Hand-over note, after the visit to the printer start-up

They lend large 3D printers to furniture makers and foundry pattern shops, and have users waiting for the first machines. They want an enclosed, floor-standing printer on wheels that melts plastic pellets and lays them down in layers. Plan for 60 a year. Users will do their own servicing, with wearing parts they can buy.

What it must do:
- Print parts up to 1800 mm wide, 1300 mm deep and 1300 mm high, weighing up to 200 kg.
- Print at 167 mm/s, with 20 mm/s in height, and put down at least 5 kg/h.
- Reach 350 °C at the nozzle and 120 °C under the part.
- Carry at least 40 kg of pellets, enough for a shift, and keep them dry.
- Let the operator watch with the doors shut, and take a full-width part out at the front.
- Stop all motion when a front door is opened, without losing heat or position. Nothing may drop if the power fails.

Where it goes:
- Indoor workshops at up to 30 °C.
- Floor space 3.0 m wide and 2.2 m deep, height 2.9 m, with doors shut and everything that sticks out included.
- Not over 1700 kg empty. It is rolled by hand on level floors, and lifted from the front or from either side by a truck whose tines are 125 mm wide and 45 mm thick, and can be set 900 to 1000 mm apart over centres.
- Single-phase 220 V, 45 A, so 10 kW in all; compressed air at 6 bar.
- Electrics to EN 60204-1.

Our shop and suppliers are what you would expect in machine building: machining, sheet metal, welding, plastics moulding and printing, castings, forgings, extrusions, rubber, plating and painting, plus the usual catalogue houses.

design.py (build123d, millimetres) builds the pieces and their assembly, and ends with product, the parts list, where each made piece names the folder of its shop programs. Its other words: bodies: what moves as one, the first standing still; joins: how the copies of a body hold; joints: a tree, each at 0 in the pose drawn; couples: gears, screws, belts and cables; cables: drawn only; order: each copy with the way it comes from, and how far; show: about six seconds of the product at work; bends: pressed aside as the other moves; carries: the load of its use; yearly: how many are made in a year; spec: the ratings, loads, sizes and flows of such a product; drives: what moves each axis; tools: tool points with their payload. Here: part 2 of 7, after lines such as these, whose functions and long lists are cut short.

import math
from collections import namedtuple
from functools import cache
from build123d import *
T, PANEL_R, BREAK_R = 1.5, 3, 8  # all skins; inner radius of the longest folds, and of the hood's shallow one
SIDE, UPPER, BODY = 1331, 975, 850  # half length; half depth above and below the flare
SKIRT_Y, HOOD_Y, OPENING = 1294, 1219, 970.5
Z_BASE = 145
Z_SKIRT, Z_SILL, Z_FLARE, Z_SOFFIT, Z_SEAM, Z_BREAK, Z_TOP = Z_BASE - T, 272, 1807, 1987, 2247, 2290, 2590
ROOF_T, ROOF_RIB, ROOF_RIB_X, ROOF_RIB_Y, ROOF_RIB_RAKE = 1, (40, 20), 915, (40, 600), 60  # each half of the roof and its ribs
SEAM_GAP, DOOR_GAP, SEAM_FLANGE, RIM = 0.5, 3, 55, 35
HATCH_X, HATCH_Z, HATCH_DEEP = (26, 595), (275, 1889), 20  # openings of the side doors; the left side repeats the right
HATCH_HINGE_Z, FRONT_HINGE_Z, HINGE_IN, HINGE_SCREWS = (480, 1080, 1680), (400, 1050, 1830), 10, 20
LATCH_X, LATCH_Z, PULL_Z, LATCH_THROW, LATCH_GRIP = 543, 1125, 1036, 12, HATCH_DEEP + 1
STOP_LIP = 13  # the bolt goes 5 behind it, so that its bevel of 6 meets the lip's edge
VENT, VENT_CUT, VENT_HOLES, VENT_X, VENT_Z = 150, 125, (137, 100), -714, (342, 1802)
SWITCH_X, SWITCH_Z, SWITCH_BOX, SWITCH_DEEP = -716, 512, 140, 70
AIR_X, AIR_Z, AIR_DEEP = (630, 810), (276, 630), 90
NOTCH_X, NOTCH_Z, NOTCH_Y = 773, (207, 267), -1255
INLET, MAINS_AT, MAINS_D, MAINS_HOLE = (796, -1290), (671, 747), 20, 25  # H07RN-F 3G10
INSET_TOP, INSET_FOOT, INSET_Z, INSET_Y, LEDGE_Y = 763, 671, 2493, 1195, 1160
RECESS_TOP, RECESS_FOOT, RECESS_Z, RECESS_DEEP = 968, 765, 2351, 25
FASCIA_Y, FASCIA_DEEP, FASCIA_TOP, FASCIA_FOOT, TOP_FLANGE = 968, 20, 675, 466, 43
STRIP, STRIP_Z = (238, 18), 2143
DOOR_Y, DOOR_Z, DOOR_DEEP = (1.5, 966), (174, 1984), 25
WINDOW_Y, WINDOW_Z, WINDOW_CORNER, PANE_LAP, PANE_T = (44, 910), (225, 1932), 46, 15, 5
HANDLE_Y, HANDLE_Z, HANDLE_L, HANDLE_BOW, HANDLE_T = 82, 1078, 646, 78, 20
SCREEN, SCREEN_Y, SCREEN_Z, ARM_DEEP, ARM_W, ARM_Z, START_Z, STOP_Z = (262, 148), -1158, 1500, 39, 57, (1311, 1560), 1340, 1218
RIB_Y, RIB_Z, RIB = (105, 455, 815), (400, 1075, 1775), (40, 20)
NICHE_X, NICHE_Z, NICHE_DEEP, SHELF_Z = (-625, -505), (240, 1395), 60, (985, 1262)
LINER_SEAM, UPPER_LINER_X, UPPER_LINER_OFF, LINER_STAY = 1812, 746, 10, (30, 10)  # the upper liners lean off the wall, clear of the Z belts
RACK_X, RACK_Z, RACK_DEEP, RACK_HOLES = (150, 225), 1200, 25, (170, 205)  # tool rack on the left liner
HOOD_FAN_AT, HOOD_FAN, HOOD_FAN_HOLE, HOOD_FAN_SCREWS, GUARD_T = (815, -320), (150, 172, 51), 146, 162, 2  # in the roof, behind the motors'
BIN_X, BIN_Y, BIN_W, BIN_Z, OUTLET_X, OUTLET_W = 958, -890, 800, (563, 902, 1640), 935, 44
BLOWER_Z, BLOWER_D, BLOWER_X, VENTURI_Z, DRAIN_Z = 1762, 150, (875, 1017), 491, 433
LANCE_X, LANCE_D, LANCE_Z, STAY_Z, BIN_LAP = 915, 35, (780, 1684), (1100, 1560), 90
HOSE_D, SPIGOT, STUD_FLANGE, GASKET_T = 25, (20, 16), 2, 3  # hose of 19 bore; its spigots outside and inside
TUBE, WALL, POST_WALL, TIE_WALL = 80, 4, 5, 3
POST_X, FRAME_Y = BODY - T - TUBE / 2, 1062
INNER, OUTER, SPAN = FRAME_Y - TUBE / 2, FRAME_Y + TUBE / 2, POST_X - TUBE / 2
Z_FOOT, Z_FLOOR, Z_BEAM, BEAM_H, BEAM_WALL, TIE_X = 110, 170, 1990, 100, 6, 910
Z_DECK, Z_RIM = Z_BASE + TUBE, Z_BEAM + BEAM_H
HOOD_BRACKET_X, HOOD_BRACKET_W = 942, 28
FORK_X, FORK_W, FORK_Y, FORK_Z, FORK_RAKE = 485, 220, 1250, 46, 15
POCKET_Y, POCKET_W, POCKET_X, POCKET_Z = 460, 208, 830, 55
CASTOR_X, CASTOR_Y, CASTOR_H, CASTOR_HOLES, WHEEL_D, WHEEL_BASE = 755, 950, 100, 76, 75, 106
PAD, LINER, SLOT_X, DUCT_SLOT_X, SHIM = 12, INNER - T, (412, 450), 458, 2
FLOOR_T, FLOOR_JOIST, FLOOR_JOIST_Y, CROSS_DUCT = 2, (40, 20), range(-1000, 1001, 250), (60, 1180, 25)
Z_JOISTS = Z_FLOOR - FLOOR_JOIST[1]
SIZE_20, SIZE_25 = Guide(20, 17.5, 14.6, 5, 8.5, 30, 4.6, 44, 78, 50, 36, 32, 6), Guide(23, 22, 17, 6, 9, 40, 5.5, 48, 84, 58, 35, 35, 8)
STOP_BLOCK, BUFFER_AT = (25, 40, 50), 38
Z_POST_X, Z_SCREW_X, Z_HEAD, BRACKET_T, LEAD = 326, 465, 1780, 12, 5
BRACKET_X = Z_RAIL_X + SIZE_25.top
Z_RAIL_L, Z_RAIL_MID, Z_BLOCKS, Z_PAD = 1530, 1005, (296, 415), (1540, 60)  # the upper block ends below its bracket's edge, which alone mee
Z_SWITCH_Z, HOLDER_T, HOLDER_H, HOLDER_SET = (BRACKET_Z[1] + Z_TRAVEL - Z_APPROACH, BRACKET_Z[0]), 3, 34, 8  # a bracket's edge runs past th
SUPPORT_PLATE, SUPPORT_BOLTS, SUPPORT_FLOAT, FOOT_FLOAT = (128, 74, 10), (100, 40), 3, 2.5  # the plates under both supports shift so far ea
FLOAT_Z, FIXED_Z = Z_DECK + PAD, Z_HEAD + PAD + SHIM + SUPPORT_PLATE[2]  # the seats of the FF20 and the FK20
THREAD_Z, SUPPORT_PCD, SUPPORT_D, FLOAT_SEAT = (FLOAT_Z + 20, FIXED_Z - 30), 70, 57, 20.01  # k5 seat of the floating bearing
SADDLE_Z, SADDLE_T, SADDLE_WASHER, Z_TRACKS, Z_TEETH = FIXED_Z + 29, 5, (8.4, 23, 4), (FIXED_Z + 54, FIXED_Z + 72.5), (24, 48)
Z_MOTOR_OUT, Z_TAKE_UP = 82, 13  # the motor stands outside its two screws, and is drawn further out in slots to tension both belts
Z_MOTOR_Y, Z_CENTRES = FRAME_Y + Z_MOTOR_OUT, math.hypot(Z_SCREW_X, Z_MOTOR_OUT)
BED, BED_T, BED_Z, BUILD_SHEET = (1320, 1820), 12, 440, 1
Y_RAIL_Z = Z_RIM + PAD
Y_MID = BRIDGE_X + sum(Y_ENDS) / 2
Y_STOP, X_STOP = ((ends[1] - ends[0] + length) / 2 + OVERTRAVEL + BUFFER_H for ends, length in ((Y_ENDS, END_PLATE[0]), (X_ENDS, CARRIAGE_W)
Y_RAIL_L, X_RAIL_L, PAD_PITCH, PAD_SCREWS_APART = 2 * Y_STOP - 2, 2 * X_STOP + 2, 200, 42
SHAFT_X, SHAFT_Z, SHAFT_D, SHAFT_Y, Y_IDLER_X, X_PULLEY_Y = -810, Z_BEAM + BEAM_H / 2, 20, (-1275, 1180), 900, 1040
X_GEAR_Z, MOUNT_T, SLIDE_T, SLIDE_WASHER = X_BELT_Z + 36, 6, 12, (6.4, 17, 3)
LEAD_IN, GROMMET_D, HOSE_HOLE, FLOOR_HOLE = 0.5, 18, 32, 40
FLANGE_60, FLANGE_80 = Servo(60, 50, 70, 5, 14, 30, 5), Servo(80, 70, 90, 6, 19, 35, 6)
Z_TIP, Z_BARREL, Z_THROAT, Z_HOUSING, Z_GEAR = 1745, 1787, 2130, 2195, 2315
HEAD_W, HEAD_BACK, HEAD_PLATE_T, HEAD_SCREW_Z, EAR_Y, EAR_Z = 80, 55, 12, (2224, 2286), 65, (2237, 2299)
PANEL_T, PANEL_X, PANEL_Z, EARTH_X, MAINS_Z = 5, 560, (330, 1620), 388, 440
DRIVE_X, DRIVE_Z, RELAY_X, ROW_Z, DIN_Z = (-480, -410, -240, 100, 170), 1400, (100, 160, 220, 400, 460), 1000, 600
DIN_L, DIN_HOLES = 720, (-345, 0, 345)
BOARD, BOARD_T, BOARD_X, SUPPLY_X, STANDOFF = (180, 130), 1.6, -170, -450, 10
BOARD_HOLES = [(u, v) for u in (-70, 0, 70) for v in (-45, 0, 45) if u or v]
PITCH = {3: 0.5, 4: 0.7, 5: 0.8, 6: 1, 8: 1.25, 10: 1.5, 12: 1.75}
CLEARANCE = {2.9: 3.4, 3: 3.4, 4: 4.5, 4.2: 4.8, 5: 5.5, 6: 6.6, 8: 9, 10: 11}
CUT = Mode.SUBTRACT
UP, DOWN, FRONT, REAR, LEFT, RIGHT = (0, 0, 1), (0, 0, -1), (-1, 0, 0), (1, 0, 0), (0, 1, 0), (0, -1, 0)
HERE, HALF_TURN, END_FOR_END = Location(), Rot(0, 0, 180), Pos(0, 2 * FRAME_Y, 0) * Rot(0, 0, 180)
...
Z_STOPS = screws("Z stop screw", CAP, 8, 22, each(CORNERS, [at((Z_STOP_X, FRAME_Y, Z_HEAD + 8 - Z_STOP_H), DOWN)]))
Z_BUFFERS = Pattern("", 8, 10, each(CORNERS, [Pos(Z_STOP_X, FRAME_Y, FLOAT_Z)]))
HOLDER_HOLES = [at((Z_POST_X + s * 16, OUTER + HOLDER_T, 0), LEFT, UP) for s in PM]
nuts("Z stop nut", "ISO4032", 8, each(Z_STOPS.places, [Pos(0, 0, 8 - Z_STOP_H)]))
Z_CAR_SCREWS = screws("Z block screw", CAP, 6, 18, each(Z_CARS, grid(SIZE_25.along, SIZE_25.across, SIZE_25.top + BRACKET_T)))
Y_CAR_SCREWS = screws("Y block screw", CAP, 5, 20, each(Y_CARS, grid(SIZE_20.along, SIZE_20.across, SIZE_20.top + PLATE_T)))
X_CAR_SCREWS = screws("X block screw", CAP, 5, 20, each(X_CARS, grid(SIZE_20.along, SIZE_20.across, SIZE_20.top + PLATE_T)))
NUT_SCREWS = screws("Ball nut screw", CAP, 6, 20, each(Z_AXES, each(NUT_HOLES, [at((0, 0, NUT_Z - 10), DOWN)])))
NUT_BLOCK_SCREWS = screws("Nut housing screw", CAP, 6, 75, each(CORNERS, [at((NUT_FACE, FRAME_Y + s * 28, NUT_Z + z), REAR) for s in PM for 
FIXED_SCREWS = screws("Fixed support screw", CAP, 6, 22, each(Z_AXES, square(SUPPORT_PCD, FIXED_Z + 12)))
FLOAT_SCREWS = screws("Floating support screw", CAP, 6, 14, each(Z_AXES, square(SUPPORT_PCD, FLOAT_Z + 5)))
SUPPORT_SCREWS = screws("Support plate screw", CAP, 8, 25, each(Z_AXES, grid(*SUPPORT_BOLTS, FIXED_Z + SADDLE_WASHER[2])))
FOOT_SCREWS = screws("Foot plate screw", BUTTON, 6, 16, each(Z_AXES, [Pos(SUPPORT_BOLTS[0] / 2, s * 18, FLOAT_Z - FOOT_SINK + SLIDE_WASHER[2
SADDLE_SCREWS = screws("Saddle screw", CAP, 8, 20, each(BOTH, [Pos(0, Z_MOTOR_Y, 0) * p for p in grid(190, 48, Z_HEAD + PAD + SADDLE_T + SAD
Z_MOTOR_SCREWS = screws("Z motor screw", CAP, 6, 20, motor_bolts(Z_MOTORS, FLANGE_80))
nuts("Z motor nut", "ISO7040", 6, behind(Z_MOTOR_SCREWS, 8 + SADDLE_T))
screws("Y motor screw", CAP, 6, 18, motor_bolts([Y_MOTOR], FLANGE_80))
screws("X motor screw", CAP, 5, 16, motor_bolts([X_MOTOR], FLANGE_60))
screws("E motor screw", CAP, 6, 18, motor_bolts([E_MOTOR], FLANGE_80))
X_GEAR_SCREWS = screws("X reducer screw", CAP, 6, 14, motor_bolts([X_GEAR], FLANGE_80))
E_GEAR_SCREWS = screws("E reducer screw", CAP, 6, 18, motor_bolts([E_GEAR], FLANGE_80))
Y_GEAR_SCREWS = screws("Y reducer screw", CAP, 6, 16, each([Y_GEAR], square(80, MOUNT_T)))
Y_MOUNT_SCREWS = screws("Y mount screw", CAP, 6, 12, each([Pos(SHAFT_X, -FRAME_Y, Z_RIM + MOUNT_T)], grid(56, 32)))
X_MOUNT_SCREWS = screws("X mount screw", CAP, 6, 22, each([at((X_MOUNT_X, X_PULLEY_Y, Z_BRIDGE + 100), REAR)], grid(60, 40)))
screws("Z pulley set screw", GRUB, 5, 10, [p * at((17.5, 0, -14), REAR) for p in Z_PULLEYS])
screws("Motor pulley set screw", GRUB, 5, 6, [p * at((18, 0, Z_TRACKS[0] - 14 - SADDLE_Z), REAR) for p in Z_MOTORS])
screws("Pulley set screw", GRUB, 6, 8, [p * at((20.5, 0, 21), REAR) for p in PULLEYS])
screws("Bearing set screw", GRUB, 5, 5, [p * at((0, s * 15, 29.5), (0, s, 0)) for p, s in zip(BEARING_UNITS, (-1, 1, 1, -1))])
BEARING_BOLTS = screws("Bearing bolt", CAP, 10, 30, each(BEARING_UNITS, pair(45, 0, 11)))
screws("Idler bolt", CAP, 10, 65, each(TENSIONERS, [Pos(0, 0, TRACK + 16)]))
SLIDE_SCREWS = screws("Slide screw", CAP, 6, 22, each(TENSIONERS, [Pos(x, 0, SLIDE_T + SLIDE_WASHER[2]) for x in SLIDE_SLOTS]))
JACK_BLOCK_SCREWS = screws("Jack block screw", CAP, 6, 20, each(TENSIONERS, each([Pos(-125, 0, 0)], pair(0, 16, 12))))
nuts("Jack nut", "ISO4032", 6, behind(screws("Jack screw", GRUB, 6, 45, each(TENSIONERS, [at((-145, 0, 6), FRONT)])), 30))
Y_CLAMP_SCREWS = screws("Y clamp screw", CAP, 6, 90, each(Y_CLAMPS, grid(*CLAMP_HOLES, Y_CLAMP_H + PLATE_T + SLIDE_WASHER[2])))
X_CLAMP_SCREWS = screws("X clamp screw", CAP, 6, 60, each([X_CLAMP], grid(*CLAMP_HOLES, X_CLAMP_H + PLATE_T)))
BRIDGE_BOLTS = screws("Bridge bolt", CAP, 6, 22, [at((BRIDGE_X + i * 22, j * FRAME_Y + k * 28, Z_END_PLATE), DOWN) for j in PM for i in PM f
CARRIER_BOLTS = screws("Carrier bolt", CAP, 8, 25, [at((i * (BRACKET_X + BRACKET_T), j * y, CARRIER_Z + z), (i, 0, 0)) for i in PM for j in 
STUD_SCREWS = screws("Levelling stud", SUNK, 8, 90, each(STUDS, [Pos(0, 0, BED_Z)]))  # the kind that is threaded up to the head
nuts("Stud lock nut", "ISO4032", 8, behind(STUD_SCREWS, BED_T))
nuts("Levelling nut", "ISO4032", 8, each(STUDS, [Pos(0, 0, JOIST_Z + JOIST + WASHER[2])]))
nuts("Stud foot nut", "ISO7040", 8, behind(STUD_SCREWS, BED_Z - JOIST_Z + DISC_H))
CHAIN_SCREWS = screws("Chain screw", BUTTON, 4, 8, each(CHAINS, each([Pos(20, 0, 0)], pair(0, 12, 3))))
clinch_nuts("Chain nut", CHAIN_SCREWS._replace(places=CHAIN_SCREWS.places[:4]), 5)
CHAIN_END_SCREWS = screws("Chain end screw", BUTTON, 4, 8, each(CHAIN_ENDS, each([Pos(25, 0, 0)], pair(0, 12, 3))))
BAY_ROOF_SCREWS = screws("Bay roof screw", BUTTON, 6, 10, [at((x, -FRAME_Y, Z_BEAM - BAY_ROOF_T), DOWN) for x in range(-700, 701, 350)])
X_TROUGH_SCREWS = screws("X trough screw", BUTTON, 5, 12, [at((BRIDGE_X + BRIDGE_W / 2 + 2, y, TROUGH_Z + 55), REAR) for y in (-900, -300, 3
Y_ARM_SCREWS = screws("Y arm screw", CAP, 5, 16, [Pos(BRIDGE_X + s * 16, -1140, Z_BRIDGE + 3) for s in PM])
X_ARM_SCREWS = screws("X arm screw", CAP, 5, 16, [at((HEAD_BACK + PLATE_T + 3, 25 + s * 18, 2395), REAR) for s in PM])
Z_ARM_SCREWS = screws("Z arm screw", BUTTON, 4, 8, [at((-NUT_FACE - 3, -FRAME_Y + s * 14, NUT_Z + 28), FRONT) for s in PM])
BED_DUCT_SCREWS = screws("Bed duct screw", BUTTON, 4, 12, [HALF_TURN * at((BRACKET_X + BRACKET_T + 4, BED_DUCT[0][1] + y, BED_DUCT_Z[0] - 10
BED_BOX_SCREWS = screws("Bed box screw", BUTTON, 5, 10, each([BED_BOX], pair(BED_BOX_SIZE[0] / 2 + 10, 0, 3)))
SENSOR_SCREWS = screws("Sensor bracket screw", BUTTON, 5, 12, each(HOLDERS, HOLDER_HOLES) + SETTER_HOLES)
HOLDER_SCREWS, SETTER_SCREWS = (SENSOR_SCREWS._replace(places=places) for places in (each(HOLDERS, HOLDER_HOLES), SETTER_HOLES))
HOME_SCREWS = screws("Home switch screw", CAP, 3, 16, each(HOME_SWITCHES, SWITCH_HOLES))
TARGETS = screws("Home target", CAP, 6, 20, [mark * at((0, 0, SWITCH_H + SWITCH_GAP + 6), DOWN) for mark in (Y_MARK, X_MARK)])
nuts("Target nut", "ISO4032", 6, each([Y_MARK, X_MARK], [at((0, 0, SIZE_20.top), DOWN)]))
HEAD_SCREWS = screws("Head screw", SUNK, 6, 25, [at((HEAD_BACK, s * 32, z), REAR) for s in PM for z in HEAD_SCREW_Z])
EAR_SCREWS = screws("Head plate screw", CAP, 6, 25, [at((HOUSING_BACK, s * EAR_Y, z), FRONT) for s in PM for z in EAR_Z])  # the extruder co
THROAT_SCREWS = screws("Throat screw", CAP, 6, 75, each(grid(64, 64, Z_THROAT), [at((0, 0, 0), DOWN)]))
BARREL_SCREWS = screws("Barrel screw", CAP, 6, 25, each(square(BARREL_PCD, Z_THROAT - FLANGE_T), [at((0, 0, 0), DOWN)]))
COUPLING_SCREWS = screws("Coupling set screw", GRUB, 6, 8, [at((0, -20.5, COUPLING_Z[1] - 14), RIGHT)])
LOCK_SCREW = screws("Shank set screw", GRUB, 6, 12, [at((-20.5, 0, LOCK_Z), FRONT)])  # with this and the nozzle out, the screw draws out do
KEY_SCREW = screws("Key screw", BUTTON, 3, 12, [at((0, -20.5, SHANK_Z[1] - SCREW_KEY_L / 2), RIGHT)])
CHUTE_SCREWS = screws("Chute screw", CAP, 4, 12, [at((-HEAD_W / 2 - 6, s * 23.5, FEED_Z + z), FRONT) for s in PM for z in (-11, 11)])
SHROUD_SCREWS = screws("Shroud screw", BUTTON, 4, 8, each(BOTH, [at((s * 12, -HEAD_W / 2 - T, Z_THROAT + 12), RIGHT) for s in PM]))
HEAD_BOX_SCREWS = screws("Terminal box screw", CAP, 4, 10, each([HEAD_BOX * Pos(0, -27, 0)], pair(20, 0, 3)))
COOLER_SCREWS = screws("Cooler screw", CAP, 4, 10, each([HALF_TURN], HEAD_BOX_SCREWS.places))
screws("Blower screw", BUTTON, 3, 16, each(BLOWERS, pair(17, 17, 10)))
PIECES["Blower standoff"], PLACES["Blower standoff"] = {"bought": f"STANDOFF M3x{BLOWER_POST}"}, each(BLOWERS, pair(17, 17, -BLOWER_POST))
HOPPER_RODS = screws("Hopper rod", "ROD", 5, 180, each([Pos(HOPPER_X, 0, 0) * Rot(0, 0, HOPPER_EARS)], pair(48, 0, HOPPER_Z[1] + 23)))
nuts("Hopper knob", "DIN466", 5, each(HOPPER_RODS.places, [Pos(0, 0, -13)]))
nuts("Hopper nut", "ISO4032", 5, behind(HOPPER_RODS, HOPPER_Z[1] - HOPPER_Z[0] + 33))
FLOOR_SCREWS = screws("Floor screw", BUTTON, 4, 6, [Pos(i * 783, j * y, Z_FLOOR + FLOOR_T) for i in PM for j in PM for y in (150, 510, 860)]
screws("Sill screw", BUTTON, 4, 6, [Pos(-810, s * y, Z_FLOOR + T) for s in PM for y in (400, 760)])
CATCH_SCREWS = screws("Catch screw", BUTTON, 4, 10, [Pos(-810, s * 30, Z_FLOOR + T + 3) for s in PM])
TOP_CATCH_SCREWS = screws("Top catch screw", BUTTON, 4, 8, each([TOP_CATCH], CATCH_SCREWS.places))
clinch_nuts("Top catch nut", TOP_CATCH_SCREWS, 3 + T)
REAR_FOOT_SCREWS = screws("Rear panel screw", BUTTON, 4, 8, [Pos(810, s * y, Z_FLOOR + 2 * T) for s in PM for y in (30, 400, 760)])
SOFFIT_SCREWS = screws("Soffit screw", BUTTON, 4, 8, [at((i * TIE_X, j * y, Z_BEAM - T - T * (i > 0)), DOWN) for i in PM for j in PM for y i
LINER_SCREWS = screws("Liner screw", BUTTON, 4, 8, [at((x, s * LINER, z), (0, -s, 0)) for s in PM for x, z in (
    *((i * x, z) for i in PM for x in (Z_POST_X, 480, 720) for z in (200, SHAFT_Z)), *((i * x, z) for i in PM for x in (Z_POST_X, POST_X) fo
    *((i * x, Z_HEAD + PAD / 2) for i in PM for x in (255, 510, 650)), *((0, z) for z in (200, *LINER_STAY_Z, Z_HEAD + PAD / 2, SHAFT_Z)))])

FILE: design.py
POST_SCREWS = screws("Liner post screw", BUTTON, 5, 8, [at((POST_X, s * LINER, z + k * HINGE_SCREWS), (0, -s, 0)) for s in PM for z in FRONT_HINGE_Z for k in PM])
HINGE_BOLTS = screws("Hinge screw", CAP, 5, 12, [at((-POST_X, s * (LINER - 4), z + k * HINGE_SCREWS), (0, -s, 0)) for s in PM for z in FRONT_HINGE_Z for k in PM])
SKIN_SCREWS = screws("Skin screw", BUTTON, 5, 8, [at((i * x, j * 1272, Z_SKIRT), DOWN) for i in PM for j in PM for x in (100, 320, 720)])
SEAM_SCREWS = screws("Seam screw", BUTTON, 4, 6, each(BOTH, [at((T, 35 - SIDE, z), REAR) for z in (330, 780, 1380, 1850)]))
HOOD_BOLTS = screws("Hood bolt", CAP, 6, 12, each(CORNERS, [Pos(HOOD_BRACKET_X + HOOD_BRACKET_W / 2, FRAME_Y, Z_SEAM + T)]))
HOOD_SCREWS = screws("Hood screw", BUTTON, 4, 6, each(BOTH, [at((943, y, Z_SEAM - T), DOWN) for y in (-800, 0, 800)] + [at((x, SIDE - 22, Z_SEAM - T), DOWN) for x in (-720, -380, 380, 720)]))
INSET_SCREWS = screws("Inset screw", BUTTON, 4, 6, each(BOTH, [at((x, -1175, INSET_Z - T), DOWN) for x in (-550, 0, 550)]))
ROOF_SCREWS = screws("Roof screw", BUTTON, 4, 6, each(BOTH, [Pos(s * 928, y, Z_TOP + ROOF_T) for s in PM for y in (130, 500, 850)] + [Pos(x, 1175, Z_TOP + ROOF_T) for x in (-680, -230, 230, 680)]))
GUARD_SCREWS = screws("Fan guard screw", BUTTON, 4, 10, each(FAN_GUARDS, pair(0, HOOD_FAN_SCREWS / 2, GUARD_T)))
nuts("Fan guard nut", "ISO4032", 4, behind(GUARD_SCREWS, GUARD_T + ROOF_T)[2:])
HANDLE_BOLTS = screws("Handle screw", CAP, 6, 12, [at((T - BODY, s * HANDLE_Y, HANDLE_Z + k * (HANDLE_L / 2 - 22)), REAR) for s in PM for k in PM])
VENT_SCREWS = screws("Vent screw", TAPPING, 2.9, 9.5, each(VENTS, each(grid(*VENT_HOLES, -T), [at((0, 0, 0), DOWN)])))
FITTING_SCREWS = screws("Fitting screw", BUTTON, 4, 8, each([ISOLATOR * p for p in grid(68, 68)] + [REGULATOR * p for p in pair(12, 0, 0)] + [VALVE * p for p in pair(9, 0, 0)], [at((0, 0, -T), DOWN)]))
ARM_SCREWS = screws("Console screw", TAPPING, 4.2, 13, [CONSOLE * at((s * 20, z, -T), DOWN) for s in PM for z in (ARM_Z[0] + 9, ARM_Z[1] - 9)])
screws("Screen screw", CAP, 4, 10, [CONSOLE * at((s * 15, SCREEN_Z + k * 30, ARM_DEEP - 4), DOWN) for s in PM for k in PM])
BIN_BOLTS = screws("Bin bolt", CAP, 5, 10, [at((BODY + T, s * 14 - FRAME_Y, z), REAR) for z in (655, 1690) for s in PM])
BIN_SCREWS = screws("Bin screw", BUTTON, 5, 8, [at((BODY + T, BIN_Y + BIN_W / 2 + BIN_LAP - 15, z), REAR) for z in (960, 1580)])
for pattern in (SEAM_SCREWS, HOOD_SCREWS, INSET_SCREWS, BIN_SCREWS):
    clinch_nuts(pattern.name.replace("screw", "nut"), pattern, 2 * T)
clinch_nuts("Roof nut", ROOF_SCREWS, ROOF_T + T)
clinch_nuts("Skin nut", SKIN_SCREWS, T + 3)
clinch_nuts("Hood bracket nut", HOOD_BOLTS, 2 * T + WALL)
VENTURI_SCREWS = screws("Venturi screw", CAP, 4, 10, each([at((OUTLET_X, BIN_Y, BIN_Z[0] - 11), DOWN)], square(54)))
DRYER_BOLTS = screws("Dryer bracket screw", BUTTON, 5, 12, [at((BODY + 3, BIN_Y + s * 40, BLOWER_Z + 8), REAR) for s in PM])
nuts("Dryer bracket nut", "ISO4032", 5, behind(DRYER_BOLTS, 3 + T))
DRYER_SCREWS = screws("Dryer screw", BUTTON, 5, 10, [at((x, BIN_Y + s * (BLOWER_D / 2 + 3), BLOWER_Z + 8), (0, s, 0)) for s in PM for x in (895, 922)])
nuts("Backplate nut", "ISO4032", 8, each(PANEL_STUDS, [Pos(0, 0, STUD_FLANGE + PANEL_T)]))
CLIP_SCREWS = screws("Cable clip screw", BUTTON, 4, 8, each(CABLE_CLIPS, [Pos(0, -MAINS_D / 2 - 9, 2)]))
GEAR_SCREWS = screws("Switchgear screw", BUTTON, 4, 8, each(DRIVES, pair(0, 92, 3)) + each(RELAYS, pair(0, 46, 3)) + each([SUPPLY], pair(0, 115, 3)) + each([MAINS_FILTER], pair(0, 82, 3)))
DIN_SCREWS = screws("Mounting rail screw", BUTTON, 4, 6, [DIN * Pos(x, 0, 1) for x in DIN_HOLES])
EARTH_LUGS = [on_panel(EARTH_X, DIN_Z), at((46, -HEAD_W / 2, Z_THROAT + 14), RIGHT, UP), at((-490, -885, BED_Z - BED_T), DOWN, REAR)]  # backplate, feed throat, bed plate
EARTH_BOLTS = screws("Earth screw", BUTTON, 5, 6, each(EARTH_LUGS, [Pos(0, 0, 1)]))
STANDOFFS = Pattern("", 3, 6, each([BOARD_AT], [Pos(*p) for p in BOARD_HOLES]))
screws("Board screw", BUTTON, 3, 8, each(STANDOFFS.places, [Pos(0, 0, STANDOFF + BOARD_T)]))


# ======================================================================== welded frame
S235, DC01, ALU, STAINLESS, ALLOY = "mild steel S235", "steel DC01", "aluminium 6061-T6", "stainless steel 304", "alloy steel 42CrMo4"
WHITE, GREY, BLACK, SLATE, BLUE, LIGHT = "white paint", "#595959 paint", "black paint", "#383844 paint", "#3346d3 paint", "#c8c8c8 paint"


def post(x, y, *patterns):
    with BuildPart() as p:
        tube(TUBE, TUBE, POST_WALL, Z_BEAM - Z_FOOT, Pos(x, y, Z_FOOT))
        tap(POST_SCREWS, HINGE_BOLTS, LINER_SCREWS, *patterns)
    return p.part


def make_corner_post():
    return post(POST_X, FRAME_Y)


def make_chain_post():
    return post(-POST_X, -FRAME_Y, CHAIN_SCREWS)


def make_bin_post():
    return post(POST_X, -FRAME_Y, BIN_BOLTS)


def make_base_beam():
    with BuildPart() as p:
        tube(TUBE, Z_FLOOR - Z_FOOT, WALL, 2 * INNER, at((POST_X, -INNER, (Z_FOOT + Z_FLOOR) / 2), LEFT))
        tap(FLOOR_SCREWS, REAR_FOOT_SCREWS)
    return p.part


def make_side_beam():
    with BuildPart() as p:
        tube(TUBE, TUBE, WALL, 2 * SPAN, at((-SPAN, FRAME_Y, Z_BASE + TUBE / 2), REAR))
        tap(LINER_SCREWS, FOOT_SCREWS)
    return p.part


def make_tie_beam():
    with BuildPart() as p:
        tube(TUBE, TUBE, TIE_WALL, 2 * INNER, at((TIE_X, -INNER, Z_BEAM + TUBE / 2), LEFT))
        tap(SOFFIT_SCREWS)
    return p.part


def y_beam(side):
    with BuildPart() as p:
        tube(TUBE, BEAM_H, BEAM_WALL, 2 * (UPPER - 5), at((5 - UPPER, side * FRAME_Y, SHAFT_Z), REAR))
        rod(24, -SIDE, SIDE, CUT, [at((SHAFT_X, 0, SHAFT_Z), LEFT)])
        clear(BEARING_BOLTS)
        tap(LINER_SCREWS, SLIDE_SCREWS, JACK_BLOCK_SCREWS, Y_MOUNT_SCREWS, BAY_ROOF_SCREWS, PAD_SCREWS)
    return p.part


def make_left_y_beam():
    return y_beam(1)


def make_right_y_beam():
    return y_beam(-1)


def z_post(x):
    """The holes for the rail's pad are spotted through it, once it is set plumb on the welded frame."""
    with BuildPart() as p:
        tube(TUBE, TUBE, WALL, Z_HEAD - Z_DECK, Pos(x, FRAME_Y, Z_DECK))
        tap(LINER_SCREWS, Z_PAD_SCREWS, HOLDER_SCREWS)
    return p.part


def make_z_switch_post():
    return z_post(Z_POST_X)


def make_z_post():
    return z_post(-Z_POST_X)


def make_liner_stay():
    with BuildPart() as p:
        block(-LINER_STAY[0] / 2, LINER_STAY[0] / 2, INNER, INNER + LINER_STAY[1], Z_DECK, Z_HEAD)
        tap(LINER_SCREWS)
    return p.part


def make_z_rail_pad():  # milled loose like the Y pads, and set plumb on shims
    length, w = Z_PAD
    with BuildPart() as p:
        block(-length / 2, length / 2, -w / 2, w / 2, SHIM - PAD, 0)
        clear(Z_PAD_SCREWS._replace(places=Z_PAD_HOLES))
        tap(Z_RAIL_SCREWS._replace(places=rail_holes(SIZE_25, Z_RAIL_L)))
    return p.part


def y_rail_pad(side, outside):
    """A milled rail seat. It is levelled on shims and set parallel to the other, and then screwed to the welded beam."""
    with BuildPart() as p:
        half = Y_STOP + STOP_BLOCK[0]
        block(Y_MID - half, Y_MID + half, side * (FRAME_Y - 30), side * (FRAME_Y + outside), Z_RIM + SHIM, Y_RAIL_Z)
        clear(PAD_SCREWS)
        tap(Y_RAIL_SCREWS, STOP_SCREWS, HOME_SCREWS)
    return p.part


def make_left_y_pad():
    return y_rail_pad(1, 30)


def make_right_y_pad():
    return y_rail_pad(-1, 50)


def make_y_pad_shim():
    with BuildPart() as p:
        block(-15, 15, -28, 28, -PAD, SHIM - PAD)
        rod(CLEARANCE[PAD_SCREWS.d], -PAD, 0, CUT, pair(0, PAD_SCREWS_APART / 2, 0))
    return p.part


def make_z_pad_shim():
    return make_y_pad_shim()


def make_z_head_plate():
    with BuildPart() as p:
        block(-SPAN, SPAN, INNER, OUTER, Z_HEAD, Z_HEAD + PAD)
        for s in PM:
            block(s * (Z_POST_X - TUBE / 2), s * (Z_SCREW_X + 95), INNER, INNER + 140, Z_HEAD, Z_HEAD + PAD)
        block(-125, 125, INNER, Z_MOTOR_Y + 46, Z_HEAD, Z_HEAD + PAD)
        block(-50, 50, Z_MOTOR_Y - FLANGE_80.flange / 2 - Z_TAKE_UP - 3, SIDE, Z_HEAD, Z_HEAD + PAD, CUT)  # the motor hangs through
        rod(SUPPORT_D + 2 * SUPPORT_FLOAT + 1, Z_HEAD, Z_HEAD + PAD, CUT, Z_AXES[:2])  # the FK20 hangs through
        block(-13.5, 13.5, 0, 110, Z_HEAD, Z_HEAD + PAD, CUT, [Pos(s * Z_SCREW_X, FRAME_Y, 0) for s in PM])  # the screws slide in here
        tap(SUPPORT_SCREWS, SADDLE_SCREWS, Z_STOPS)
        tap_blind(LINER_SCREWS)
    return p.part


def make_z_foot_plate():  # with the bed down, it is let find its place under the screw, and then clamped
    with BuildPart() as p:
        block(BRACKET_X - 10, Z_SCREW_X + 66, FRAME_Y - 35, FRAME_Y + 35, Z_DECK, FLOAT_Z)
        rod(FOOT_SCREWS.d + 2 * FOOT_FLOAT, -FOOT_SCREWS.length, 0, CUT, FOOT_SCREWS.places)
        rod(SLIDE_WASHER[1] + 2 * FOOT_FLOAT, -SLIDE_WASHER[2], PAD, CUT, FOOT_SCREWS.places)
        tap(FLOAT_SCREWS, Z_BUFFERS)
    return p.part


def make_support_plate():  # with the bed up, it is shimmed square to the screw and let find its place, and then clamped
    length, w, t = SUPPORT_PLATE
    with BuildPart() as p:
        extrude(Pos(Z_SCREW_X, FRAME_Y, FIXED_Z) * rounded(length, w, 5), amount=t, dir=DOWN)
        rod(SUPPORT_D + 0.6, FIXED_Z - t, FIXED_Z, CUT, Z_AXES[:1])  # FK20 pilot
        rod(SUPPORT_SCREWS.d + 2 * SUPPORT_FLOAT, -SUPPORT_SCREWS.length, 0, CUT, SUPPORT_SCREWS.places)
        tap(FIXED_SCREWS)
    return p.part

def make_support_shim():
    return ring(*SADDLE_WASHER[:2], 0, SHIM)


def make_switch_holder():
    with BuildPart() as p:
        x, y, _ = Z_SWITCH.position
        section = [(Z_POST_X - 30, OUTER), (Z_POST_X + 32, OUTER), (Z_POST_X + 56, y), (x + 28, y)]
        sheet(HOLDER_T, RIGHT, *strip(on_z(-HOLDER_H / 2, section), UP, HOLDER_H))
        slots(CLEARANCE[HOLDER_SCREWS.d] + 2 * HOLDER_SET, CLEARANCE[HOLDER_SCREWS.d], -HOLDER_T, 0, HOLDER_HOLES)
        tap(HOME_SCREWS._replace(places=each([Z_SWITCH], SWITCH_HOLES)))
    return p.part


def channel(a, b, u0, u1, z0, z1, rake):
    """Facets of a U that runs from a to b (first coordinate) and is open upward; both ends rake in at the bottom."""
    floor = [(a + rake[0], u0, z0), (b - rake[1], u0, z0), (b - rake[1], u1, z0), (a + rake[0], u1, z0)]
    return [floor] + [[(a + rake[0], u, z0), (b - rake[1], u, z0), (b, u, z1), (a, u, z1)] for u in (u0, u1)]


def make_fork_channel():
    with BuildPart() as p:
        facets = channel(-FORK_Y, FORK_Y, FORK_X - FORK_W / 2, FORK_X + FORK_W / 2, FORK_Z, Z_BASE, (FORK_RAKE, FORK_RAKE))
        sheet(WALL, DOWN, *[[(x, y, z) for y, x, z in facet] for facet in facets])
        block(0, BODY, WALL - POCKET_W / 2, POCKET_W / 2 - WALL, POCKET_Z + WALL, Z_FOOT, CUT, pair(0, POCKET_Y, 0))
    return p.part


def make_fork_roof():
    with BuildPart() as p:
        block(FORK_X - FORK_W / 2 - 6, FORK_X + FORK_W / 2 + 6, -INNER, INNER, Z_BASE, Z_JOISTS)
    return p.part


def make_floor_joist():
    with BuildPart() as p:
        tube(*FLOOR_JOIST, T, 2 * SPAN, at((-SPAN, 0, Z_JOISTS + FLOOR_JOIST[1] / 2), REAR))
    return p.part


def make_cross_duct():
    with BuildPart() as p:
        w, length, h = CROSS_DUCT
        sheet(T, DOWN, *tray(on_z(Z_BASE - h, rect(-w / 2, w / 2, 0, length)), UP, h, (1, 3), 0))
    return p.part


def make_fork_pocket():
    with BuildPart() as p:
        sheet(WALL, DOWN, *channel(FORK_X + FORK_W / 2, POCKET_X, -POCKET_W / 2, POCKET_W / 2, POCKET_Z, Z_FOOT, (0, FORK_RAKE)))
    return p.part


def make_castor_plate():
    with BuildPart() as p:
        block(CASTOR_X - 60, BODY - T - 4, CASTOR_Y - 60, OUTER - 4, CASTOR_H, Z_FOOT)
        tap(CASTOR_BOLTS)
    return p.part


def make_bay_floor():
    with BuildPart() as p:
        block(5 - BODY, BODY - 5, OUTER, SKIRT_Y - 4, Z_BASE, Z_BASE + 3)
        rod(FLOOR_HOLE, -4, 1, CUT, FLOOR_GROMMETS)  # cable way to the other side
        clinch_holes(SKIN_SCREWS)
    return p.part


def make_hood_bracket():
    with BuildPart() as p:
        a, b = FRAME_Y - 26, FRAME_Y + 26
        x, w = HOOD_BRACKET_X, HOOD_BRACKET_W
        sheet(WALL, RIGHT, *strip(on_x(x, [(a, Z_RIM), (a, Z_SEAM - T), (b, Z_SEAM - T)]), REAR, w), flange((x, a, Z_RIM), (x + w, a, Z_RIM), LEFT, b - a))
        clinch_holes(HOOD_BOLTS)
    return p.part


made("Corner post", S235, BLACK, [HERE, Pos(-2 * POST_X, 0, 0)])
for name in ("Chain post", "Bin post", "Left Y beam", "Right Y beam"):
    made(name, S235, BLACK)
for name in ("Base beam", "Side beam", "Tie beam", "Z head plate", "Fork channel", "Fork roof", "Bay floor", "Liner stay"):
    made(name, S235, BLACK, BOTH)
made("Floor joist", S235, BLACK, [Pos(0, y, 0) for y in FLOOR_JOIST_Y])
made("Cross duct", DC01, BLACK, BOTH)
made("Z switch post", S235, BLACK, BOTH)
made("Z post", S235, BLACK, BOTH)
made("Hood bracket", S235, BLACK, CORNERS)
for name in ("Z foot plate", "Support plate"):
    made(name, S235, "zinc steel", CORNERS)
made("Switch holder", S235, "zinc steel", HOLDERS)
made("Z rail pad", S235, "bright steel", Z_RAILS)
made("Left Y pad", S235, "bright steel")
made("Right Y pad", S235, "bright steel")
SHIM_STOCK = "laminated steel shim, peeled in steps of 0.05 to 2 mm or what the frame needs"
bought("Y pad shim", f"{SHIM_STOCK}, 56 x 30", "steel", "bright steel", 25, PAD_SEATS)
bought("Z pad shim", f"{SHIM_STOCK}, 56 x 30", "steel", "bright steel", 25, Z_PAD_SEATS)
bought("Support shim", f"{SHIM_STOCK}, washer 8.4 x 23", "steel", "bright steel", 6, each(Z_AXES, grid(*SUPPORT_BOLTS, Z_HEAD + PAD)))
made("Fork pocket", S235, BLACK, each(BOTH, pair(0, POCKET_Y, 0)))
made("Castor plate", S235, BLACK, [HERE, at((0, 0, CASTOR_H + Z_FOOT), DOWN, FRONT), HALF_TURN, at((0, 0, CASTOR_H + Z_FOOT), DOWN, REAR)])


# ======================================================================== skins
def side_skin(end):
    """Half of the right side: end is -1 for the front half, 1 for the rear."""
    face = [(0, Z_SILL), (BODY, Z_SILL), (BODY, Z_FLARE), (UPPER, Z_SOFFIT), (UPPER, Z_SEAM), (0, Z_SEAM)]
    sheet(T, RIGHT, *mirrored([
        on_y(-SIDE, face),
        flange((0, -SIDE, Z_SILL), (BODY, -SIDE, Z_SILL), (0, SIDE - SKIRT_Y, Z_SKIRT - Z_SILL), 1),
        flange((20, -SKIRT_Y, Z_SKIRT), (BODY - 20, -SKIRT_Y, Z_SKIRT), LEFT, 39),
        flange((20, -SIDE, Z_SEAM), (UPPER - 75, -SIDE, Z_SEAM), LEFT, RIM),
        flange((0, -SIDE, Z_SILL + 20), (0, -SIDE, Z_SOFFIT - 40), LEFT, SEAM_FLANGE)], x=end), r=PANEL_R)
    clear(SKIN_SCREWS, HOOD_SCREWS)
    clear(SEAM_SCREWS) if end > 0 else clinch_holes(SEAM_SCREWS)
    cut_side(*(end * x for x in HATCH_X), *HATCH_Z)


def cut_side(x0, x1, z0, z1):
    block(x0, x1, -SIDE - 1, T + 0.2 - SIDE, z0, z1, CUT)


def make_left_front_skin():  # its door reaches the left Z drive and belts
    with BuildPart() as p:
        side_skin(1)
    return p.part


def make_left_rear_skin():
    with BuildPart() as p:
        side_skin(-1)
    return p.part


def make_right_front_skin():
    with BuildPart() as p:
        side_skin(-1)
        block(-VENT_CUT / 2, VENT_CUT / 2, -VENT_CUT / 2, VENT_CUT / 2, -2, 1, CUT, VENTS)
        cut_side(SWITCH_X - SWITCH_BOX / 2, SWITCH_X + SWITCH_BOX / 2, SWITCH_Z - SWITCH_BOX / 2, SWITCH_Z + SWITCH_BOX / 2)
        clear(VENT_SCREWS)
    return p.part


def skirt_y(z):
    """The right skirt's outer face at this height."""
    return -SIDE + (SIDE - SKIRT_Y) * (Z_SILL - z) / (Z_SILL - Z_SKIRT)


def make_right_rear_skin():
    with BuildPart() as p:
        side_skin(1)
        cut_side(*AIR_X, *AIR_Z)
        rod(MAINS_HOLE, -2, 1, CUT, [MAINS_ENTRY])
        notch = Face(Wire.make_polygon(flange(*[(NOTCH_X, skirt_y(z), z) for z in NOTCH_Z], REAR, BODY - NOTCH_X + 1)))
        extrude(notch, amount=2 * T, both=True, mode=CUT)
    return p.part


def pillar():
    """The flared corner at the front right."""
    edge = T - SIDE
    slant = T * math.hypot(1, (SIDE - SKIRT_Y) / (Z_SILL - Z_SKIRT))
    return [on_x(-BODY, [(-OPENING, Z_SKIRT), (slant - SKIRT_Y, Z_SKIRT), (edge, Z_SILL), (edge, Z_FLARE), (-OPENING, Z_FLARE)]),
            *strip(on_y(edge, [(-BODY, Z_FLARE), (-UPPER, Z_SOFFIT), (-UPPER, Z_SEAM)]), LEFT, -OPENING - edge),
            flange((-UPPER, edge + 40, Z_SEAM), (-UPPER, -OPENING, Z_SEAM), REAR, TOP_FLANGE)]


def corner_pillar(x, y):
    sheet(T, (-x, 0, 0), *mirrored(pillar(), x, y))
    clear(HOOD_BOLTS)


def make_console_pillar():
    with BuildPart() as p:
        corner_pillar(1, 1)
        clear(ARM_SCREWS)
        rod(22.3, -3, 1, CUT, [CONSOLE * Pos(0, STOP_Z, 0)])
        rod(GROMMET_D, -3, 1, CUT, GROMMETS[2:3])
    return p.part


def make_left_front_pillar():
    with BuildPart() as p:
        corner_pillar(1, -1)
    return p.part


def make_left_rear_pillar():
    with BuildPart() as p:
        corner_pillar(-1, -1)
    return p.part


def make_bin_pillar():
    with BuildPart() as p:
        corner_pillar(-1, 1)
        clear(BIN_BOLTS)
        block(BODY - 2, BODY + 1, -SIDE, NOTCH_Y, *NOTCH_Z, CUT)
    return p.part


def make_flare_cheek():
    with BuildPart() as p:
        prism([(-BODY, Z_FLARE), (-BODY, Z_SOFFIT), (-UPPER, Z_SOFFIT)], -T, Plane.XZ.offset(OPENING))
    return p.part


def recess_box(x0, x1, z0, z1, deep):
    sheet(T, RIGHT, *tray(on_y(deep - SIDE, rect(x0, x1, z0, z1)), RIGHT, deep - T, inset=0.2))


def make_isolator_box():
    with BuildPart() as p:
        half = SWITCH_BOX / 2
        recess_box(SWITCH_X - half, SWITCH_X + half, SWITCH_Z - half, SWITCH_Z + half, SWITCH_DEEP)
        block(-27, 27, -27, 27, -3, 1, CUT, [ISOLATOR])
        clear(FITTING_SCREWS)
    return p.part


def make_air_box():
    with BuildPart() as p:
        recess_box(*AIR_X, *AIR_Z, AIR_DEEP)
        rod(GROMMET_D, -3, 1, CUT, GROMMETS[:2])
        rod(14.3, Z_SILL, Z_SILL + 6, CUT, [Pos(*INLET, 0)])
        clear(FITTING_SCREWS)
    return p.part


def make_inlet_box():
    with BuildPart() as p:
        x0, x1, z0, z1 = NOTCH_X, BODY - T, NOTCH_Z[0], AIR_Z[0] - 2 * T
        low = skirt_y(z0) + 1.6
        sheet(T, RIGHT, on_y(NOTCH_Y, rect(x0, x1, z0, z1)), on_z(z0, rect(x0 + 0.2, x1, NOTCH_Y, low + 0.5)), on_z(z1, rect(x0 + 0.2, x1, NOTCH_Y, T - SIDE)),
              on_x(x0, [(NOTCH_Y, z0 + 0.2), (NOTCH_Y, z1 - 0.2), (T - SIDE, z1 - 0.2), (T - SIDE + 0.1, Z_SILL), (low, z0 + 0.2)]))
        rod(14.3, Z_SILL, Z_SILL + 6, CUT, [Pos(*INLET, 0)])
    return p.part


def make_door_stop():  # the side door shuts on it, and the latch bolt goes behind it
    with BuildPart() as p:
        x, y = HATCH_X[1] + 3, T - SIDE
        sheet(T, RIGHT, *strip(on_z(HATCH_Z[0] + 20, [(x + 22, y), (x, y), (x, HATCH_DEEP - SIDE), (x - STOP_LIP, HATCH_DEEP - SIDE)]), UP, HATCH_Z[1] - HATCH_Z[0] - 40))
    return p.part


def hinge_notches(hinges, deep):
    block(-HINGE_IN - 1, T + 1 - HINGE_IN, 0, deep, -17, 17, CUT, hinges)


def side_door(end):
    with BuildPart() as p:
        g = DOOR_GAP
        sheet(T, RIGHT, *mirrored(tray(on_y(-SIDE, rect(HATCH_X[0] + g, HATCH_X[1] - g, HATCH_Z[0] + g, HATCH_Z[1] - g)), LEFT, HATCH_DEEP), x=end))
        hinge_notches(HATCH_HINGES, HATCH_DEEP)
        cut_side(end * LATCH_X - 10, end * LATCH_X + 10, LATCH_Z - 17, LATCH_Z + 17)
        cut_side(end * LATCH_X - 13, end * LATCH_X + 13, PULL_Z - 21, PULL_Z + 21)
        clear(LATCH_SCREWS)
    return p.part


LATCHES = each(BOTH, [at((s * LATCH_X, T - SIDE, LATCH_Z), LEFT, UP) for s in (-1, 1)])  # own x up, z into the machine
LATCH_SCREWS = screws("Latch screw", BUTTON, 4, 8, each(LATCHES, [at((s * 24, 0, -T), DOWN) for s in PM]))
PIECES["Latch screw"]["finish"] = "black steel"


def make_fore_side_door():
    return side_door(-1)


def make_aft_side_door():
    return side_door(1)


def front_door(side):
    with BuildPart() as p:
        sheet(T, FRONT, *mirrored(tray(on_x(-BODY, rect(*DOOR_Y, *DOOR_Z)), REAR, DOOR_DEEP), y=side), r=PANEL_R)
        (y0, y1), (z0, z1), c = WINDOW_Y, WINDOW_Z, WINDOW_CORNER
        lobe, low, high = HANDLE_Y + 18, HANDLE_Z - HANDLE_L / 2 - 4, HANDLE_Z + HANDLE_L / 2 + 4  # the handle's seat
        window = [(y0, z0 + c), (y0 + c, z0), (y1 - c, z0), (y1, z0 + c), (y1, z1 - c), (y1 - c, z1), (y0 + c, z1), (y0, z1 - c), (y0, high), (lobe, high), (lobe, low), (y0, low)]
        prism([(side * y, z) for y, z in window], T, Plane.YZ.offset(-BODY), CUT)
        hinge_notches(DOOR_HINGES, DOOR_DEEP)
        clear(HANDLE_BOLTS)
    return p.part


def make_left_door():
    return front_door(1)


def make_right_door():
    return front_door(-1)


def make_pane():
    with BuildPart() as p:
        block(T - BODY, T + PANE_T - BODY, WINDOW_Y[0] - PANE_LAP, WINDOW_Y[1] + PANE_LAP, WINDOW_Z[0] - PANE_LAP, WINDOW_Z[1] + PANE_LAP)
        rod(16, -1, 9, CUT, HANDLE_BOLTS.places)
    return p.part


def make_setting_block():  # the pane stands on two of these
    with BuildPart() as p:
        top = WINDOW_Z[0] - PANE_LAP - DOOR_Z[0] - T
        prism([(0, top), (0, PANEL_R + 1), (PANEL_R + 1, 0), (14, 0), (14, top)], 80, Plane.XZ.offset(-40))
    return p.part

def make_handle():
    half, foot, thick = HANDLE_L / 2, 44, 18
    with BuildPart() as p:
        with BuildSketch():
            with BuildLine():
                Polyline((0, half - foot), (0, half), (24, half))
                TangentArc((HANDLE_BOW, 110), (24, half), tangent=(0, 1))
                Line((HANDLE_BOW, 110), (HANDLE_BOW, 0))
                Polyline((HANDLE_BOW, 0), (HANDLE_BOW - thick, 0), (HANDLE_BOW - thick, 110))
                TangentArc((HANDLE_BOW - thick, 110), (22, half - foot), tangent=(0, 1))
                Line((22, half - foot), (0, half - foot))
            make_face()
            mirror(about=Plane.XZ)
        extrude(amount=HANDLE_T / 2, both=True)
        bolts = HANDLE_BOLTS._replace(places=[at((-T, s * (half - 22), 0), FRONT) for s in PM])
        tap_blind(bolts)
        rod(bolts.d - PITCH[bolts.d], 0, -HANDLE_BOW, CUT, bolts.places)  # the core holes go through
    return p.part


def make_sill():
    with BuildPart() as p:
        sheet(T, UP, *strip(on_y(1 - OPENING, [(795, Z_FLOOR + T), (BODY, Z_FLOOR + T), (BODY, Z_SKIRT)]), LEFT, 2 * OPENING - 2))
        clear(REAR_FOOT_SCREWS)
    return p.part


def fascia(end, x, tongue=()):
    z = Z_BEAM - T
    soffit = on_z(z, [(x, -FASCIA_Y), (x, FASCIA_Y), (815, FASCIA_Y), *tongue, (815, -FASCIA_Y)])
    sheet(T, (end, 0, 0), *mirrored(strip(on_y(-FASCIA_Y, [(x, z), (x, Z_SEAM), (UPPER - TOP_FLANGE, Z_SEAM)]), LEFT, 2 * FASCIA_Y) + [soffit], x=end), r=PANEL_R)
    clear(SOFFIT_SCREWS, HOOD_SCREWS)


def make_front_fascia():
    with BuildPart() as p:
        fascia(-1, UPPER - FASCIA_DEEP, [(815, 60), (797, 45), (797, -45), (815, -60)])  # the tongue carries the upper door catch
        clinch_holes(TOP_CATCH_SCREWS)
        block(-UPPER, 25 - UPPER, -STRIP[0] / 2, STRIP[0] / 2, STRIP_Z - STRIP[1] / 2, STRIP_Z + STRIP[1] / 2, CUT)
    return p.part


def make_rear_fascia():
    with BuildPart() as p:
        fascia(1, UPPER)
    return p.part


def fascia_cheek(side):
    with BuildPart() as p:
        z = Z_BEAM - T
        face = on_x(-UPPER, [(FASCIA_TOP, Z_SEAM), (FASCIA_FOOT, z), (FASCIA_Y, z), (FASCIA_Y, Z_SEAM)])
        under = flange((-UPPER, FASCIA_FOOT + 30, z), face[2], REAR, FASCIA_DEEP, 3.5)  # it stops short of the point
        sheet(T, FRONT, *mirrored(tray(face, REAR, FASCIA_DEEP, (0, 2), 3.5) + [under], y=side))
    return p.part


def make_left_fascia_cheek():
    return fascia_cheek(1)


def make_right_fascia_cheek():
    return fascia_cheek(-1)


def hood_y(z):
    return SIDE - (SIDE - HOOD_Y) * (z - Z_BREAK) / (Z_TOP - Z_BREAK)


def make_hood_end():  # the rear one repeats the front
    with BuildPart() as p:
        half = [(SIDE, Z_SEAM), (SIDE, Z_BREAK), (HOOD_Y, Z_TOP), (RECESS_TOP, Z_TOP), (RECESS_FOOT, RECESS_Z)]
        sheet(T, FRONT, on_x(-UPPER, half + [(-y, z) for y, z in half[::-1]]), flange((-UPPER, -1240, Z_SEAM), (-UPPER, 1240, Z_SEAM), REAR, TOP_FLANGE))
        clear(HOOD_BOLTS)
        clinch_holes(HOOD_SCREWS)
    return p.part


RECESS_LEAN = math.atan2(RECESS_TOP - RECESS_FOOT, Z_TOP - RECESS_Z)
RECESS_BACK = RECESS_TOP - (RECESS_DEEP - T) / math.cos(RECESS_LEAN)  # half width of the recess's back at the top


def make_hood_recess():
    with BuildPart() as p:
        bevel, x = RECESS_DEEP - T, RECESS_DEEP - UPPER
        foot = RECESS_FOOT - bevel * math.tan(math.pi / 4 - RECESS_LEAN / 2)
        back = [Vector(x, y, z) for y, z in ((RECESS_BACK, Z_TOP), (foot, RECESS_Z + bevel), (-foot, RECESS_Z + bevel), (-RECESS_BACK, Z_TOP))]
        rim = [Vector(T - UPPER, y, z) for y, z in ((RECESS_TOP, Z_TOP), (RECESS_FOOT, RECESS_Z), (-RECESS_FOOT, RECESS_Z), (-RECESS_TOP, Z_TOP))]
        steps = [(back[k + 1] - back[k]).normalized() for k in range(3)]
        sheet(T, FRONT, back, flange(back[0], back[3], REAR, 40, 30), *[[back[k] + e, back[k + 1] - e, rim[k + 1] - e, rim[k] + e] for k, e in enumerate(steps)], r=PANEL_R)
        clinch_holes(ROOF_SCREWS)
    return p.part


def make_hood_side():
    with BuildPart() as p:
        x = UPPER - T
        slope = [(-x, Z_BREAK), (x, Z_BREAK), (x, Z_TOP), (INSET_TOP, Z_TOP), (INSET_FOOT, INSET_Z), (-INSET_FOOT, INSET_Z), (-INSET_TOP, Z_TOP), (-x, Z_TOP)]
        sheet(T, RIGHT, [(u, -hood_y(z), z) for u, z in slope], on_y(-SIDE, rect(-x, x, Z_SEAM, Z_BREAK)), flange((-900, -SIDE, Z_SEAM), (900, -SIDE, Z_SEAM), LEFT, RIM), r=(BREAK_R, PANEL_R))
        clinch_holes(HOOD_SCREWS)
    return p.part


def make_inset_ledge():
    with BuildPart() as p:
        low, high = 1.65 - hood_y(INSET_Z), 1.65 - hood_y(Z_TOP)
        sheet(T, UP, on_z(INSET_Z, rect(-INSET_FOOT, INSET_FOOT, low, -LEDGE_Y)),
              *[[(s * INSET_FOOT, low, INSET_Z), (s * INSET_FOOT, -LEDGE_Y, INSET_Z), (s * INSET_TOP, -LEDGE_Y, Z_TOP), (s * INSET_TOP, high, Z_TOP)] for s in PM])
        clear(INSET_SCREWS)
    return p.part


def make_blue_inset():
    with BuildPart() as p:
        foot, top = INSET_FOOT - 0.5, INSET_TOP - 0.5
        sheet(T, RIGHT, *tray(on_y(-INSET_Y, [(-foot, INSET_Z), (foot, INSET_Z), (top, Z_TOP), (-top, Z_TOP)]), LEFT, INSET_Y - LEDGE_Y, (0, 2), 5))
        clinch_holes(INSET_SCREWS, ROOF_SCREWS)
    return p.part


def make_roof_panel():  # each half lifts off by itself, over the X motor or the Y drive and a belt tensioner
    with BuildPart() as p:
        half = [(INSET_TOP, INSET_Y), (INSET_TOP, HOOD_Y), (UPPER, HOOD_Y), (UPPER, RECESS_TOP), (UPPER - RECESS_DEEP, RECESS_BACK), (UPPER - RECESS_DEEP, SEAM_GAP)]
        prism(half + [(-x, y) for x, y in half[::-1]], ROOF_T, Plane.XY.offset(Z_TOP))
        rod(HOOD_FAN_HOLE, -ROOF_T, 0, CUT, FAN_GUARDS)
        clear(ROOF_SCREWS, GUARD_SCREWS)
    return p.part


def make_roof_rib():
    w, h = ROOF_RIB
    with BuildPart() as p:
        tube(w, h, T, 2 * ROOF_RIB_X, at((-ROOF_RIB_X, 0, h / 2), REAR))
        top = ROOF_RIB_X - h * math.tan(math.radians(ROOF_RIB_RAKE))
        for s in PM:
            prism([(s * ROOF_RIB_X, 0), (s * ROOF_RIB_X, h), (s * top, h)], w, Plane.XZ.offset(-w / 2), CUT)
    return p.part


def rear_wall(side):
    corners = on_x(BODY, rect(SEAM_GAP, OPENING - 2, Z_FLOOR + T, Z_BEAM - 2 * T))
    sheet(T, REAR, *mirrored(tray(corners, FRONT, DOOR_DEEP, (1, 3), 4) + [flange(*corners[:2], FRONT, 53, 4), flange(*corners[2:], REAR, 78, 4)], y=side), r=PANEL_R)
    clear(REAR_FOOT_SCREWS, SOFFIT_SCREWS)


def make_left_rear_panel():
    with BuildPart() as p:
        rear_wall(1)
    return p.part


def make_right_rear_panel():
    with BuildPart() as p:
        rear_wall(-1)
        clinch_holes(BIN_SCREWS)
        clear(DRYER_BOLTS)
        rod(HOSE_HOLE, -3, 1, CUT, HOSE_GROMMETS[:1])
        rod(GROMMET_D, -3, 1, CUT, GROMMETS[3:5])
    return p.part


def make_upright_rib():
    with BuildPart() as p:
        tube(RIB[1], RIB[0], T, Z_SOFFIT - Z_FLOOR - 20, Pos(0, 0, Z_FLOOR + 10))
    return p.part


def cross_rib(k):
    with BuildPart() as p:
        tube(RIB[1], RIB[0], T, RIB_Y[k + 1] - RIB_Y[k] - RIB[0], at((0, 0, 0), LEFT))
    return p.part


def make_inner_rib():
    return cross_rib(0)


def make_outer_rib():
    return cross_rib(1)


def make_floor_panel():
    with BuildPart() as p:
        block(-794, 794, SEAM_GAP, LINER - 0.5, Z_FLOOR, Z_FLOOR + FLOOR_T)
        clear(FLOOR_SCREWS)
        rod(GROMMET_D, -3, 1, CUT, CATCH_GROMMETS)  # the door switch's lead
    return p.part


def make_middle_liner():
    with BuildPart() as p:
        block(-SLOT_X[0], SLOT_X[0], LINER, INNER, Z_FLOOR + 2, LINER_SEAM)
        clear(LINER_SCREWS)
    return p.part


def make_upper_liner():  # closes the bed's slots at the top, and comes off for the Z belts
    with BuildPart() as p:
        section = [(LINER, SHAFT_Z + 25), (LINER, Z_BEAM - 5), (LINER - UPPER_LINER_OFF, LINER_SEAM + SEAM_GAP), (INNER, LINER_SEAM + SEAM_GAP)]
        sheet(T, RIGHT, *strip(on_x(-UPPER_LINER_X, section), REAR, 2 * UPPER_LINER_X))
        clear(LINER_SCREWS)
    return p.part


def end_liner(x, y, edge=SLOT_X[1]):
    block(x * edge, x * (BODY - 4), y * LINER, y * INNER, Z_FLOOR + 2, LINER_SEAM)
    block(x * (UPPER_LINER_X + 1), x * (BODY - 4), y * LINER, y * INNER, LINER_SEAM, SHAFT_Z - 34)  # up the corner post, to the cross shaft's bearing
    clear(LINER_SCREWS, POST_SCREWS, HINGE_BOLTS)


def make_end_liner():
    with BuildPart() as p:
        end_liner(1, 1, DUCT_SLOT_X)
    return p.part


def make_hose_liner():
    with BuildPart() as p:
        end_liner(1, -1)
        rod(HOSE_HOLE, -3, 1, CUT, HOSE_GROMMETS[1:])
        rod(GROMMET_D, -3, 1, CUT, GROMMETS[5:7])
    return p.part


def make_niche_liner():
    with BuildPart() as p:
        end_liner(-1, 1)
        block(*NICHE_X, LINER, INNER, *NICHE_Z, CUT)
    return p.part


def make_niche():
    with BuildPart() as p:
        sheet(T, RIGHT, *tray(on_y(INNER + NICHE_DEEP, rect(*NICHE_X, *NICHE_Z)), RIGHT, NICHE_DEEP, inset=0.2))
    return p.part


def make_niche_shelf():
    with BuildPart() as p:
        sheet(T, UP, *strip(on_x(NICHE_X[0], [(INNER + NICHE_DEEP, 0), (INNER + 1, 0), (INNER + 1, -20)]), REAR, NICHE_X[1] - NICHE_X[0]))
    return p.part


def make_tool_rack():  # the nozzle's needle and key hang in it
    with BuildPart() as p:
        sheet(T, UP, *strip(on_x(RACK_X[0], [(LINER - RACK_DEEP, RACK_Z), (LINER, RACK_Z), (LINER, RACK_Z - 15)]), REAR, RACK_X[1] - RACK_X[0]))
        rod(7, -T, 0, CUT, [Pos(x, LINER - RACK_DEEP / 2, RACK_Z) for x in RACK_HOLES])
    return p.part
